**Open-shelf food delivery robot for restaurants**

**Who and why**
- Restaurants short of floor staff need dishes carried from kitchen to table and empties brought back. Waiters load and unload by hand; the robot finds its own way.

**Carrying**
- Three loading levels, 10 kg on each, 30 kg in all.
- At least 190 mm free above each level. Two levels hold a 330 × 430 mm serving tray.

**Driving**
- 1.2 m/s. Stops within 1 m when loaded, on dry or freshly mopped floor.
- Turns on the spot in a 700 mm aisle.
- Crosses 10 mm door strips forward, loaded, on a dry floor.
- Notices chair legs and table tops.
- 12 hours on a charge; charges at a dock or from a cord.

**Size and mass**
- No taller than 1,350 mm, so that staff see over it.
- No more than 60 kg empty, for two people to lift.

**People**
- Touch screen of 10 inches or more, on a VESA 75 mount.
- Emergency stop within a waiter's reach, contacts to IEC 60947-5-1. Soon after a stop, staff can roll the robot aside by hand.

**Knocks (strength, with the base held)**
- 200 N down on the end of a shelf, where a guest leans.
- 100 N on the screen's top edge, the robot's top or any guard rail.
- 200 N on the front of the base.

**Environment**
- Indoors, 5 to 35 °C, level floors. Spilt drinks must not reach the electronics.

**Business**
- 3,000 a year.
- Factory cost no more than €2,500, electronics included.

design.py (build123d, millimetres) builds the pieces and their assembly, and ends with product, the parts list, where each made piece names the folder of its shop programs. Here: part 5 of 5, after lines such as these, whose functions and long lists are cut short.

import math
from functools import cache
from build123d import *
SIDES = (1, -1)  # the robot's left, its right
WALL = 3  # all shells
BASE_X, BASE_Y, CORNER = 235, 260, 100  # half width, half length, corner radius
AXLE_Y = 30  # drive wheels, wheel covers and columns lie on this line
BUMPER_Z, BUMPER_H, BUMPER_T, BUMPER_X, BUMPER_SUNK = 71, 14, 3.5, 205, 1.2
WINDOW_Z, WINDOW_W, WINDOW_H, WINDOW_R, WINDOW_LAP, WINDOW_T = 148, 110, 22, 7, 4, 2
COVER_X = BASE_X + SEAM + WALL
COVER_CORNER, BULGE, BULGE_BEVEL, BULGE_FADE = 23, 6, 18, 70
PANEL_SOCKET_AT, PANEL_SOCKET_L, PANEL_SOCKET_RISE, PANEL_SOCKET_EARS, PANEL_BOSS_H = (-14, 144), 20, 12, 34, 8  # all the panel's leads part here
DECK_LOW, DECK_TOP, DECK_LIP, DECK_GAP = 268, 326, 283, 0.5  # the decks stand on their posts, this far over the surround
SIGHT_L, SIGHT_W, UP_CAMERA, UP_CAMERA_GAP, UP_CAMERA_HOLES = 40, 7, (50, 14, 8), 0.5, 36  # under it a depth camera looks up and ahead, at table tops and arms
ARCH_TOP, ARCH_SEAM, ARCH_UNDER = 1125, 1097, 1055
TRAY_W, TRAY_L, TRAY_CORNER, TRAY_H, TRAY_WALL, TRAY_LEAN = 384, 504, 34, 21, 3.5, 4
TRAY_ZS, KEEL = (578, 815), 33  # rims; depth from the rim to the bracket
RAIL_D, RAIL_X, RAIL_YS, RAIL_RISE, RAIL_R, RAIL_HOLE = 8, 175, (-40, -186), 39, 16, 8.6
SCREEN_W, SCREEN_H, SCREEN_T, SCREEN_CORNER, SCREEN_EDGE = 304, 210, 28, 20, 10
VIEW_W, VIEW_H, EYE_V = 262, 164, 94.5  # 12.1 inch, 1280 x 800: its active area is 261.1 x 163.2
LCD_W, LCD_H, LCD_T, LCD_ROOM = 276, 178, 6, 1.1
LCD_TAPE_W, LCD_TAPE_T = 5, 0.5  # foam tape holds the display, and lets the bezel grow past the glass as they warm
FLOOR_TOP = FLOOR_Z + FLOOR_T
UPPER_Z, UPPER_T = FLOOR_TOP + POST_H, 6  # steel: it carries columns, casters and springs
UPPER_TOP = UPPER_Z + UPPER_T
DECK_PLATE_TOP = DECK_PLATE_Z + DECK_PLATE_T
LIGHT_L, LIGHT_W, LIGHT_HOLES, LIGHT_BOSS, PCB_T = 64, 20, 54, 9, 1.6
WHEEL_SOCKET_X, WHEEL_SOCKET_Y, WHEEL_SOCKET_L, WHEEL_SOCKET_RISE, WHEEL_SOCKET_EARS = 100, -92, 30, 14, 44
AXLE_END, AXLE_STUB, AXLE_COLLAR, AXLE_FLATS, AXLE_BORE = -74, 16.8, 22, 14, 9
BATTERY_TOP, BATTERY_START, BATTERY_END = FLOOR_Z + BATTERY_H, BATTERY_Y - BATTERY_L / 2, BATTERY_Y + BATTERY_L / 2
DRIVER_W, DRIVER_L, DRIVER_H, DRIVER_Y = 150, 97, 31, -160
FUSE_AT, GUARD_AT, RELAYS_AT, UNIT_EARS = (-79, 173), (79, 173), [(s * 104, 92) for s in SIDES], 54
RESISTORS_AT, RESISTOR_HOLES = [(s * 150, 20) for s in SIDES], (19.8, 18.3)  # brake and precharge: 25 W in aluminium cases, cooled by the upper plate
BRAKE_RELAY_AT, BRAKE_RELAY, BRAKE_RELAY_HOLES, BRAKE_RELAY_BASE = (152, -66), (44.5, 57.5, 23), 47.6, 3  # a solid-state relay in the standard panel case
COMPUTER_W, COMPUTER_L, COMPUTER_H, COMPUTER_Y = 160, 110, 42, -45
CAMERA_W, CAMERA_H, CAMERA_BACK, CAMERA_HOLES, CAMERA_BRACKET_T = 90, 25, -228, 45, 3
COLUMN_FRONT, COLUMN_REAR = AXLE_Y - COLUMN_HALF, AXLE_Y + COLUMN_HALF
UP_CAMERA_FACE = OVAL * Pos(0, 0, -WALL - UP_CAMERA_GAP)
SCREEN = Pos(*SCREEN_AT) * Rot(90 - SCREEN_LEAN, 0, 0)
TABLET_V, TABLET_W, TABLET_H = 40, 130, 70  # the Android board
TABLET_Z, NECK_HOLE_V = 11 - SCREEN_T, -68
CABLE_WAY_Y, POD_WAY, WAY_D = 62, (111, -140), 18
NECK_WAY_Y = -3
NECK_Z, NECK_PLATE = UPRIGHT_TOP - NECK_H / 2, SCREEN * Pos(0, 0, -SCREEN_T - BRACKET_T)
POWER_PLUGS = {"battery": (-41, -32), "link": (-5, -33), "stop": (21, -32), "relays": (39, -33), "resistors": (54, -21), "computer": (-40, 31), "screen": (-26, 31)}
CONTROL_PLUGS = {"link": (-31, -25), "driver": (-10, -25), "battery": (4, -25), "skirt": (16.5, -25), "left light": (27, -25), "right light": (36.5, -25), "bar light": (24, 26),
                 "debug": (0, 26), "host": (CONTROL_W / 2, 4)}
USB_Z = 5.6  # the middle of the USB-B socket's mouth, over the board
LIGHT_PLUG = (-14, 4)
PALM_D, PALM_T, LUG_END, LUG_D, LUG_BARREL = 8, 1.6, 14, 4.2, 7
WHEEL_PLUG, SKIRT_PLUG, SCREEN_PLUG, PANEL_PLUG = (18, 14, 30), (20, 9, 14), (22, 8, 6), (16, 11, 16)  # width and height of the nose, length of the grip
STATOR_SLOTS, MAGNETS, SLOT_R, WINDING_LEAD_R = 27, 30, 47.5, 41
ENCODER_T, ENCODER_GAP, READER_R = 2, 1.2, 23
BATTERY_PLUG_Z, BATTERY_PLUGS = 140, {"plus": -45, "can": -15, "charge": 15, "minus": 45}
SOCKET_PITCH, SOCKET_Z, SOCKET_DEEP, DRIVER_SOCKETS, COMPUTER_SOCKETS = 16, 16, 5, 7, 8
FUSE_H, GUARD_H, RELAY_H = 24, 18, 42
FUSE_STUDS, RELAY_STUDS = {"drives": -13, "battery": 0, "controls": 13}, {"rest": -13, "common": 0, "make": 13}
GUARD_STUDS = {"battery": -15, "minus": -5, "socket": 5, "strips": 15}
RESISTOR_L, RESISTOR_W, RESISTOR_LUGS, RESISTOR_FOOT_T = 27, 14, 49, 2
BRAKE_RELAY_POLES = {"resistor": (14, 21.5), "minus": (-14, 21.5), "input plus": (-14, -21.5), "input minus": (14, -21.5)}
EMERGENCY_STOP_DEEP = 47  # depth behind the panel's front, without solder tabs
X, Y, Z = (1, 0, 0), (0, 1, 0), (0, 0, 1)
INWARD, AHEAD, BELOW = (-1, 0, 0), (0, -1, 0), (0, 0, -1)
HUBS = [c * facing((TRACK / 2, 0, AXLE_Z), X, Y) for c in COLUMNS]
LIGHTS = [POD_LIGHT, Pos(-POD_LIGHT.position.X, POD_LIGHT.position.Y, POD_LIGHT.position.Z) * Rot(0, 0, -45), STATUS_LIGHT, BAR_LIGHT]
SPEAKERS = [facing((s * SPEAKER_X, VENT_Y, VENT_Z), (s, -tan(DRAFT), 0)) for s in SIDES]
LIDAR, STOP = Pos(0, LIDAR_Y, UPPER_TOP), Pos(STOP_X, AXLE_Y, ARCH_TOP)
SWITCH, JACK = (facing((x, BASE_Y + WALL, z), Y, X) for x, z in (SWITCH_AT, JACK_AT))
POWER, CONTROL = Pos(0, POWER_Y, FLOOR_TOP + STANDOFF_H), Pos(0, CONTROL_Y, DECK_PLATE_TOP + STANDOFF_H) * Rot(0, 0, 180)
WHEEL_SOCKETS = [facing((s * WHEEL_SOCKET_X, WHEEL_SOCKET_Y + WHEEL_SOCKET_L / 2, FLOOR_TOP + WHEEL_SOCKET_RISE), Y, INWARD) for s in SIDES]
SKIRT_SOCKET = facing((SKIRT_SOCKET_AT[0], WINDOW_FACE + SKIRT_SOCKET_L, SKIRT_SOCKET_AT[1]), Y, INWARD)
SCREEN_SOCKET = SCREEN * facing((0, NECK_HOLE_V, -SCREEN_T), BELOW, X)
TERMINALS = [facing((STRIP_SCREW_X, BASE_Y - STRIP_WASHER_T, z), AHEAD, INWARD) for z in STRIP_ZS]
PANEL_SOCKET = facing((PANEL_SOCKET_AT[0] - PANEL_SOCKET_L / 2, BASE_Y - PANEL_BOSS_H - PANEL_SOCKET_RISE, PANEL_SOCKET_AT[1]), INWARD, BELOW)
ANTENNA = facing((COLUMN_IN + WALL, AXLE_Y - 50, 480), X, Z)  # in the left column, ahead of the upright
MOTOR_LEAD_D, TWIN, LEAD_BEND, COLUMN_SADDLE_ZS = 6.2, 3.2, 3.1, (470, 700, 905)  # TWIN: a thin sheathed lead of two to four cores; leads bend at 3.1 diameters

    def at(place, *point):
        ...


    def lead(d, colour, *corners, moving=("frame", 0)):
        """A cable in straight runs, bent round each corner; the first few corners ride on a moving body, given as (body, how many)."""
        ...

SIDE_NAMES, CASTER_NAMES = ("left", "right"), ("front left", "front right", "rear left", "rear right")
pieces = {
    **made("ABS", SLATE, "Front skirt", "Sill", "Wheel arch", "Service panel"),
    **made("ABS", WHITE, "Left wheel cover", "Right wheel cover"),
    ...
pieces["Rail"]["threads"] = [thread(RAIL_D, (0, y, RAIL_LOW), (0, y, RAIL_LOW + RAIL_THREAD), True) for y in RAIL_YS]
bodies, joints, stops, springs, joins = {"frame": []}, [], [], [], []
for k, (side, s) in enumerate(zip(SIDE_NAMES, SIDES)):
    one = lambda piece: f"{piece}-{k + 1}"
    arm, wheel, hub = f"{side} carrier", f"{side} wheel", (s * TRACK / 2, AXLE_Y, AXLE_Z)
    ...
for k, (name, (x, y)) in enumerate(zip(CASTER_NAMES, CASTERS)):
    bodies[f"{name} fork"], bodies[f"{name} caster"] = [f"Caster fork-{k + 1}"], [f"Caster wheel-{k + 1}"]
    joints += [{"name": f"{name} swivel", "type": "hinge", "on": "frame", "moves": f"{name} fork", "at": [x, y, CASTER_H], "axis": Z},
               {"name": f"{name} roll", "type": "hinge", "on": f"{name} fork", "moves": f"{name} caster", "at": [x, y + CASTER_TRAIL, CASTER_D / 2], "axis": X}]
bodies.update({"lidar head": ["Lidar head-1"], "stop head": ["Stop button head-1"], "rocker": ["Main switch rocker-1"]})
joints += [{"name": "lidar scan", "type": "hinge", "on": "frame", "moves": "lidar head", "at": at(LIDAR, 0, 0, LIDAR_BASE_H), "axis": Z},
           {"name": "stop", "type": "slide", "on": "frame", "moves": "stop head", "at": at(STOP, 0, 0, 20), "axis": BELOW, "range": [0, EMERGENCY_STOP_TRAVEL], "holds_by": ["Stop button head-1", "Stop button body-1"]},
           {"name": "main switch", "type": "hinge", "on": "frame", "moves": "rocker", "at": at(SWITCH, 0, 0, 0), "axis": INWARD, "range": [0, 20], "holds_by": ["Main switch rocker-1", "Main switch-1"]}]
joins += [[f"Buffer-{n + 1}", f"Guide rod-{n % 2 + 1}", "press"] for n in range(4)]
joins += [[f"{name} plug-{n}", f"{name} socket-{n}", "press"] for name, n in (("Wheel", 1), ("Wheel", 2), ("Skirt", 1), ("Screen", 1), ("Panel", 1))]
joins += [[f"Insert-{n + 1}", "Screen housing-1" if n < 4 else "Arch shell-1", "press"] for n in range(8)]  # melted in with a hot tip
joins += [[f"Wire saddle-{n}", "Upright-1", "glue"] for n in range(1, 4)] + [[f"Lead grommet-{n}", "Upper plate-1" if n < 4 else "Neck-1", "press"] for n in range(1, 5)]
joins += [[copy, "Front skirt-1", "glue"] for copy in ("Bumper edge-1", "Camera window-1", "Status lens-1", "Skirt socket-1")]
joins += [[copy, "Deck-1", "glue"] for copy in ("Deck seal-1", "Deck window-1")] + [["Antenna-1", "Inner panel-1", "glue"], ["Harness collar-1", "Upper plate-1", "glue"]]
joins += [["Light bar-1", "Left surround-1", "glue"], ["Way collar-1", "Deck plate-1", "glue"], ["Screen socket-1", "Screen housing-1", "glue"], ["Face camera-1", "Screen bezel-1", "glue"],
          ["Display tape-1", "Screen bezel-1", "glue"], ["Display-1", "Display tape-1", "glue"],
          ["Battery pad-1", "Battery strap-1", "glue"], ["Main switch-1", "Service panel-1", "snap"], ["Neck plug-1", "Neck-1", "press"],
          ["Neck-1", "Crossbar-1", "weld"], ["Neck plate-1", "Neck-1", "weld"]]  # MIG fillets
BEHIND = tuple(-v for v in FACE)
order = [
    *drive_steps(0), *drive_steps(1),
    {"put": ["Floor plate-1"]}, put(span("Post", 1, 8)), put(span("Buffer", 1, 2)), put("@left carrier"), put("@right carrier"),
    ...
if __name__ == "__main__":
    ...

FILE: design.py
    # Supply rails, and what hangs on them:
    #   25.6 V, 30 A peak   battery > 30 A fuse > right relay > left relay > servo driver > wheel plugs > both hub motors (15 A peak each; phases, Hall sensors and encoder in one cable)
    #   precharge, 1.2 A    main switch > power board (0.5 A resettable fuse, diode, precharge relay) > 22 ohm resistor > the link between the two relays. The precharge relay closes with
    #                       the left one, and opens at once with the stop button; the right one closes once the driver's supply has stopped rising. Nothing bridges either relay.
    #   relay coils, 170 mA power board > stop button, first NC contact > the precharge relay's coil, and through 10 ohm the hold-up capacitors > both coils > a transistor each on the control board
    #   RUN, 5 V            power board > stop button, second NC contact > the driver's quick-stop input, and the control board
    #   a stop              RUN falls and the driver brakes at once, at 1.8 m/s2; after 1.9 s both relays drop, and the left one lays the driver's supply on the 0.82 ohm resistor (36 A at most)
    #   brake relay, 10 mA  lies in that resistor's return, and is held by a capacitor on the power board: about 5 s after the relays it opens, and the robot can be pushed freely
    #   a welded contact    the other relay still cuts the drives. At each start the link, read through the 22 ohm resistor, must be dead; at each shut-down the left relay opens first,
    #                       and the driver must fall silent on CAN. If not, the control board doesn't start again
    #   25.6 V, 2 A         7.5 A fuse > panel plug > main switch > power board (its own 5 A fuse)
    #   12 V, 2.4 A of 5    power board > computer (lidar, both depth cameras, speakers and the control board's USB on its sockets), screen plug > Android board (display, face camera)
    #   5 V, 1 A            power board > control board (bumper edge, four light boards, CAN to servo driver and battery)
    #   29.2 V, 4 A         charging strips and socket > panel plug, each through a diode and fuse of its own in the charge guard (so that neither feeds the other) > the battery's charge port
    # Driving a third of the time, with lidar and cameras resting in between, it takes 38 W: 12 hours on nine tenths of the charge.
    OVER_BATTERY, OVER_COMPUTER = (BATTERY_TOP + UPPER_Z) / 2, DECK_PLATE_TOP + COMPUTER_H + 10

    def to_driver(n, rise=40):
        x, y, z = n * SOCKET_PITCH, DRIVER_Y - DRIVER_L / 2, FLOOR_TOP + SOCKET_Z
        return [(x, y - 20, z + rise), (x, y - 20, z), (x, y + SOCKET_DEEP, z)]

    def to_computer(n, y, z=None):
        """Into socket n, from a corner at y; with z, it rises or drops to that corner from that height."""
        x, level = (n - (COMPUTER_SOCKETS - 1) / 2) * SOCKET_PITCH, DECK_PLATE_TOP + SOCKET_Z
        return [(x, y, z)] * bool(z) + [(x, y, level), (x, COMPUTER_Y + COMPUTER_L / 2 - SOCKET_DEEP, level)]

    def from_board(board, place, z):
        x, y, top = at(board, *place, PCB_T)
        return [(x, y, top), (x, y, z)]

    def from_control(name, y, z):
        """Over the computer, and down through the collar at y."""
        rise = from_board(CONTROL, CONTROL_PLUGS[name], OVER_COMPUTER)
        return [*rise, (rise[0][0], y, OVER_COMPUTER), (rise[0][0], y, z)]

    def from_battery(name, reach, dx=0):
        return [(BATTERY_PLUGS[name] + dx, BATTERY_END + 10 + n, BATTERY_PLUG_Z) for n in (0, reach)]

    def from_stud(place, height, y, z, dx):
        return [(place[0] + dx, place[1] + y, n) for n in (FLOOR_TOP + height + 8, z)]

    def up_the_column(x, z):
        return [(x - 45, AXLE_Y + 54, z), (x, AXLE_Y + 54, z), (x, AXLE_Y + 54, 1040)]

    def down_the_neck(x, z):
        return [(x, NECK_WAY_Y, z), (x, NECK_WAY_Y, NECK_Z - 5), *[at(SCREEN_SOCKET, x, 0, SCREEN_PLUG[2] + n) for n in (5.3, 0)]]

    def from_light(n, reach=16):
        return [at(LIGHTS[n], LIGHT_PLUG[0], LIGHT_PLUG[1] + v, PCB_T + 2) for v in (0, reach)]

    def to_skirt_socket(dx, side, reach=14):
        return [at(SKIRT_SOCKET, dx, side * (SKIRT_PLUG[1] / 2 + 2 + n), -10) for n in (reach, 0)]

    def panel_pin(row, rear, reach):
        """A point on the line of one of the panel socket's six contacts, so far from its mouth."""
        return at(PANEL_SOCKET, -5 * row, 2.5 - 5 * rear, reach)

    def to_panel_socket(row, rear, reach):
        return [panel_pin(row, rear, -PANEL_SOCKET_L - n) for n in (reach, 0)]

    def panel_loop(row, rear, end):
        """Out of the plug, round, and across the bay as far as end."""
        start, (x, y, z) = (panel_pin(row, rear, PANEL_PLUG[2] + n) for n in (0, 26 + 5 * rear))
        return [start, (x, y, z), (x, 212 - 5 * rear, z), (end, 212 - 5 * rear, z)]

    def brake_pole(name, dx, dy):
        x, y = (a + b for a, b in zip(BRAKE_RELAY_AT, BRAKE_RELAY_POLES[name]))
        return [(x + dx * n, y + dy * n, UPPER_TOP + BRAKE_RELAY[2] + 2.5) for n in (4 / math.hypot(dx, dy), 1)]

    power = lambda name, z, dx=0, dy=0: from_board(POWER, (POWER_PLUGS[name][0] + dx, POWER_PLUGS[name][1] + dy), z)
    fuse = lambda name, z, dx=0: from_stud(FUSE_AT, FUSE_H, FUSE_STUDS[name], z, dx)
    guard = lambda name, z, dx=0: from_stud(GUARD_AT, GUARD_H, GUARD_STUDS[name], z, dx)
    relay = lambda k, name, z, dx=0: from_stud(RELAYS_AT[k], RELAY_H, RELAY_STUDS[name], z, dx)
    coil = lambda k: [(RELAYS_AT[k][0] + SIDES[k] * 4, RELAYS_AT[k][1] + 19 + n, FLOOR_TOP + 36) for n in (13, 0)]

    lug = lambda k, end, reach=16: [(RESISTORS_AT[k][0], RESISTORS_AT[k][1] + end * (RESISTOR_LUGS / 2 + n), UPPER_TOP + RESISTOR_W / 2) for n in (0, reach)]
    switch_tab = lambda k: [at(SWITCH, 0, k * 3.5, -n) for n in (25, 35)]
    strip_lug = lambda k: [at(TERMINALS[k], LUG_END + n, 0, 2.2) for n in (-6, 5)]
    cables = [
        # The drives' supply
        lead(4, "red", *from_battery("plus", 20), *fuse("battery", 126)[::-1]),
        lead(4, "red", *fuse("drives", 120), (-108, 140, 122), *relay(1, "make", 122)[::-1]),
        lead(4, "red", *relay(1, "common", 150), (-98, 98, 200), (98, 100, 200), *relay(0, "make", 140)[::-1]),
        lead(4, "red", *relay(0, "common", 130), (114, 60, 130), (104, -110, 130), *to_driver(2, 52)),
        lead(4, "black", *from_battery("minus", 16, 5), (76, 162, 152), (76, 120, 152), (80, -112, 146), *to_driver(1, 64)),
        lead(3, "red", *relay(0, "rest", 120), (108, 72, 202), *lug(0, 1)[::-1]),
        lead(3, "black", *lug(0, -1, 8), *brake_pole("resistor", 0, 16)[::-1]),
        lead(3, "black", *brake_pole("minus", -28, 0), (108, -44, 156), (90, -116, 154), (20, -170, 140), *to_driver(0, 60)),
        lead(4, "red", *relay(1, "common", 116, -3), (-108, 72, 206), *lug(1, 1, 18)[::-1]),
        # In the service panel
        lead(2.5, "red", *switch_tab(-1), (6, 228, 113.5), *to_panel_socket(-1, 0, 10)),
        lead(2.5, "red", *switch_tab(1), (14, 228, 106.5), (14, 242.5, 120), *to_panel_socket(-1, 1, 18)),
        lead(2.5, "black", *strip_lug(0), *to_panel_socket(0, 1, 8)),
        lead(2.5, "red", *strip_lug(1), *to_panel_socket(1, 1, 8)),
        *[lead(2.5, colour, at(JACK, 4 * row - 2, 0, -13), at(JACK, 4 * row - 2, 0, -25.5), *to_panel_socket(row, 0, 28 + 4 * row)) for row, colour in enumerate(("black", "red"))],
        # Switch and charging
        lead(2.5, "red", *panel_loop(-1, 0, 30), (30, 212, 122), (-58, 208, 122), *fuse("controls", 112)[::-1]),
        lead(2.5, "red", *panel_loop(-1, 1, 40), (40, 204, 114), (-4, 180, 112), *power("battery", 108, -2)[::-1]),
        lead(2.5, "black", *from_battery("minus", 10, -4), (30, 176, 118), (-20, 174, 96), *power("battery", 90, 2)[::-1]),
        lead(2.5, "black", *panel_loop(0, 1, 58), (94, 196, 144), (96, 168, 126), *guard("minus", 108, 3)[::-1]),
        lead(2.5, "red", *panel_loop(1, 1, 62), *guard("strips", 164)[::-1]),
        lead(2.5, "black", *panel_loop(0, 0, 68), (68, 212, 96), (62, 176, 100), *guard("minus", 98, -2.5)[::-1]),
        lead(2.5, "red", *panel_loop(1, 0, 70), (92, 192, 160), *guard("socket", 156)[::-1]),
        lead(2.5, "red", *guard("battery", 124), (50, 180, 130), *from_battery("charge", 20, 3)[::-1]),
        lead(2.5, "black", *guard("minus", 136), (50, 188, 140), *from_battery("charge", 32, -3)[::-1]),
        # From the power board
        lead(TWIN, "yellow", *power("relays", 90, 2), (80, 150, 92), (108, 150, 90), *coil(0)),
        lead(TWIN, "yellow", *power("relays", 84, -2), (20, 148, 86), (-80, 149, 92), (-108, 150, 90), *coil(1)),
        lead(1.8, "red", *power("resistors", 102, 0, -2.5), (44, 154, 102), (-104, 153, 102), (-122, 126, 108), (-122, 60, 132), (-111, -12, 146), (-111, -16, 202), *lug(1, -1)[::-1]),
        *[lead(1.5, colour, *power("resistors", 110 + 3 * n, 0, 2.5 * n), (72, 150, 110 + 3 * n), (78, 110, 110 + 3 * n), (88 - 3 * n, 40, 112), (90 - 3 * n, -56, 112), (90 - 3 * n, -56, 208), (116, -101 - 3 * n, 208),
               *brake_pole(pole, 0, -13.5 - 3 * n)[::-1]) for n, (colour, pole) in enumerate((("yellow", "input plus"), ("black", "input minus")))],
        lead(4, "yellow", *power("stop", 100), (31, 160, 130), (32, 160, OVER_BATTERY), (62, 82, OVER_BATTERY), (62, 82, 264), *up_the_column(202, 264), (186, 66, 1084), (140, 58, 1084), (116, 76, 1086),
             at(STOP, 5, 42, 8 - EMERGENCY_STOP_DEEP), at(STOP, 5, 13, 8 - EMERGENCY_STOP_DEEP)),
        lead(4, "black", *power("screen", 92), (-16, 190, 100), (-8, 190, OVER_BATTERY), (54, 156, OVER_BATTERY), (76, 76, OVER_BATTERY), (76, 76, 256), *up_the_column(208, 256), (186, 62, 1092), (140, 54, 1098), (60, 56, 1102),
             (46, 14, 1102), (70, -14, 1100), (30, -16, 1098), *down_the_neck(3, 1096)),
        lead(4, "black", *power("computer", 92), (-40, 188, 100), (-26, 186, OVER_BATTERY), (8, 166, OVER_BATTERY), (46, 84, OVER_BATTERY), (42, 59, 200), *to_computer(6, 56)),
        lead(5, "grey", *from_control("link", 76, OVER_BATTERY), *power("link", OVER_BATTERY)[::-1]),
        # From the control board
        lead(4, "grey", *[at(CONTROL, CONTROL_PLUGS["host"][0] + n, CONTROL_PLUGS["host"][1], PCB_T + USB_Z) for n in (0, 42)], (-97, 36, 250), *to_computer(0, 36)),
        lead(TWIN, "green", *from_control("battery", 80, OVER_BATTERY), (-15, 162, OVER_BATTERY), *from_battery("can", 13)[::-1]),
        lead(4, "green", *from_control("driver", 68, 220), (-80, 68, 220), (-79, 52, 130), (-79, -100, 134), *to_driver(-1, 52)),
        lead(4, "orange", *from_control("skirt", 76, 210), (-86, 76, 210), (-88, 64, 122), (-88, -122, 122), (-20, -150, 96), (30, -190, 100), (-10, -206, 140), (-56, -180, 122),
             *[at(SKIRT_SOCKET, -4, 0, SKIRT_PLUG[2] + n) for n in (20, 0)]),
        *[lead(4, "blue", *from_light(n, 14), (s * 132, -168, 196), (s * POD_WAY[0], POD_WAY[1], 197), (s * POD_WAY[0], POD_WAY[1], 166), (s * 100, -100, 166), (s * 106, 50, 166), (s * 102, 66, z),
               *from_control(name, y, z)[::-1]) for n, (s, name, y, z) in enumerate(zip(SIDES, ("left light", "right light"), (60, 82), (212, 202)))],
        lead(4, "blue", *from_light(3), (-18, -204, 272), *from_board(CONTROL, CONTROL_PLUGS["bar light"], 272)[::-1]),
        # From the computer
        lead(4.5, "blue", *to_computer(7, 40)[::-1], *up_the_column(215, 248), (188, 58, 1098), (140, 48, 1106), (110, 54, 1110), (54, 62, 1110), (-10, 60, 1104), (-50, 30, 1100), (-40, -6, 1098), *down_the_neck(-3, 1096)),
        lead(4, "black", at(LIDAR, 0, 0, 0), at(LIDAR, 0, 0, -26), (-84, -118, 158), (-84, 40, 158), (-84, 42, 200), *to_computer(3, 42, 200)),
        lead(4, "black", (-CAMERA_W / 2, -240, WINDOW_Z), (-66, -240, WINDOW_Z), (-70, -200, 150), (-92, -120, 150), (-92, 48, 150), (-92, 49, 208), *to_computer(2, 49, 208)),
        lead(TWIN, "black", *[at(UP_CAMERA_FACE, -UP_CAMERA[0] / 2 - n, 0, -UP_CAMERA[2] / 2) for n in (0, 20)], (-50, -170, 298), *to_computer(1, 28, 298)),
        lead(1.5, "black", at(ANTENNA, -20, 0, 1.5), at(ANTENNA, -20, 0, 12), (208, -22, 270), (130, -22, 270), (96, 24, 270), *to_computer(5, 24, 270)),
        lead(4, "white", *[at(SKIRT_SOCKET, 4, 0, SKIRT_PLUG[2] + n) for n in (0, 20)], (-64, -176, 126), (-10, -196, 148), (38, -186, 104), (-20, -142, 100), (-96, -116, 140), (-100, 54, 140), (-100, 56, 192),
             *to_computer(4, 56, 192)),
        # In the skirt
        lead(TWIN, "orange", (0, BUMPER_SUNK - BASE_Y, BUMPER_Z), (0, -239, BUMPER_Z), (-6, -239, 98), *to_skirt_socket(-5, -1, 12)),
        lead(4, "blue", *from_light(2, 14), (100, -246, 120), (-10, -249, 100), *to_skirt_socket(-8, -1, 14)),
        lead(TWIN, "white", at(SPEAKERS[0], 0, 0, -14), at(SPEAKERS[0], 0, 0, -26), (208, -200, 130), (180, -232, 124), (130, -250, 112), (20, -253, 94), *to_skirt_socket(2, -1, 18)),
        lead(TWIN, "white", at(SPEAKERS[1], 0, 0, -14), at(SPEAKERS[1], 0, 0, -26), (-208, -200, 130), (-180, -232, 124), (-130, -250, 104), *to_skirt_socket(7, -1, 14)),
        # In the screen
        *[lead(TWIN, colour, *[at(SCREEN, *p) for p in ((s * 6, NECK_HOLE_V + 6, -21), (s * 6, -44, -21), (s * 20, -10, -13), (s * 20, TABLET_V - TABLET_H / 2, -13))]) for s, colour in zip(SIDES, ("black", "blue"))],
        lead(1, "orange", at(SCREEN, 0, TABLET_V - TABLET_H / 2, -13), at(SCREEN, 0, -8, -13), at(SCREEN, 0, -16, -WALL - LCD_TAPE_T - LCD_T)),
        lead(1.5, "grey", at(SCREEN, 0, EYE_V, -WALL - 4), at(SCREEN, 0, EYE_V, -13), at(SCREEN, 0, TABLET_V + 24, -13)),
    ]
    for side, s, hub, socket in zip(SIDE_NAMES, SIDES, HUBS, WHEEL_SOCKETS):
        inside = [at(hub, 0, r, z) for r, z in ((WINDING_LEAD_R, -17.6), (-1.9, -9), (0, AXLE_END + 6), (0, AXLE_END - 23))]
        cables.append(lead(MOTOR_LEAD_D, "black", *inside, (s * 88, -6, 72), *[at(socket, 0, 0, WHEEL_PLUG[2] + n) for n in (12, 0)], moving=(f"{side} carrier", len(inside))))
        cables.append(lead(MOTOR_LEAD_D, "black", *[at(socket, 0, 0, -WHEEL_SOCKET_L - n) for n in (0, 20)], (s * 52, -170, 106), *to_driver(3 * s)))
        cables.append(lead(2, "grey", *[at(hub, *p) for p in ((READER_R, 11, -14), (READER_R, 22, -15), (6, SLOT_R - 8, -15))], moving=(f"{side} carrier", 3)))  # joins the Hall sensors' cores

    product = {
        "name": "Twin-column food delivery robot",
        "yearly": 3000,
        "pieces": pieces,
        "bodies": bodies,
        "joins": joins,
        "joints": joints,
        "stops": stops,
        "springs": springs,
        # No friction brake, as on others of its kind, which work on level floors and are pushed aside when stopped: the driver brakes and holds the wheels.
        # With 30 kg it stops from 1.2 m/s in 0.4 m and 0.7 s on a dry floor, and in 0.65 m and 1.1 s on a wet one.
        "drives": [{"joint": f"{side} drive", "by": [f"Stator-{k + 1}", f"Magnet ring-{k + 1}"], "rated": 5, "peak": 12, "speed": 840, "brake": False} for k, side in enumerate(SIDE_NAMES)]
                  + [{"joint": "lidar scan", "by": ["Lidar base-1", "Lidar head-1"], "rated": 0.005, "peak": 0.01, "speed": 3600, "brake": False}],  # the lidar's own motor
        "tools": [{"on": "Deck-1", "at": [0, 0, DECK_TOP], "payload_kg": 10},
                  *[{"on": f"Tray-{k + 1}", "at": [0, 0, z - TRAY_H + TRAY_WALL], "payload_kg": 10} for k, z in enumerate(TRAY_ZS)]],
        "rolls": {"along": AHEAD, "wheels": [[f"{side} drive", f"Tyre-{k + 1}"] for k, side in enumerate(SIDE_NAMES)] + [[f"{name} roll", f"Caster wheel-{k + 1}"] for k, name in enumerate(CASTER_NAMES)]},
        "cables": cables,  # their ties, and the plugs and terminals at boards and units, are left out
        "order": order,
        "carries": [{"on": [copy], "newtons": 100} for copy in ("Deck-1", "Tray-1", "Tray-2")],
        "show": [{"light": True, "move": {"lidar scan": 360}, "seconds": 0.8},
                 {"move": {"roll": 700, "lidar scan": 1440}, "seconds": 2},
                 {"move": {"left suspension": 4, "right suspension": 4, "roll": 760}, "seconds": 0.4},
                 {"move": {"left suspension": 0, "right suspension": 0, "roll": 820, "lidar scan": 1800}, "seconds": 0.4},
                 {"move": {**{f"{name} swivel": 180 for name in CASTER_NAMES}, "roll": 740, "lidar scan": 2160}, "seconds": 0.9},
                 {"move": {"roll": 0, "lidar scan": 3240}, "seconds": 2}],
        # The pushes on screen, rail and arch rate their strength, with the base held. Standing free and empty, it starts to lean on its springs at 29 N sideways at the arch, by 1.6 degrees at 46 N,
        # and goes over at about 73 N, which is what its footprint and height allow.
        "spec": {"size": [2 * (COVER_X + BULGE), 530, 1212], "grams": 45000, "volts": 25.6, "watts": 38, "run_hours": 12, "mates": [["Screen housing-1", "VESA 75"]],
                 "loads": [{"on": "Tray-2", "newtons": 200, "way": BELOW, "at": [0, 2 - TRAY_L / 2, TRAY_ZS[1]]},  # a guest leans on it
                           {"on": "Screen housing-1", "newtons": 100, "way": BEHIND, "at": at(SCREEN, 0, SCREEN_H / 2 - 2, 0)},
                           {"on": "Rail-1", "newtons": 100, "way": X, "at": [RAIL_X, sum(RAIL_YS) / 2, TRAY_ZS[1] + RAIL_RISE]},
                           {"on": "Arch shell-1", "newtons": 100, "way": Y, "at": [0, COLUMN_FRONT, ARCH_TOP - 20]},
                           {"on": "Front skirt-1", "newtons": 200, "way": Y, "at": [0, -BASE_Y, BUMPER_Z + BUMPER_H]}]},
    }
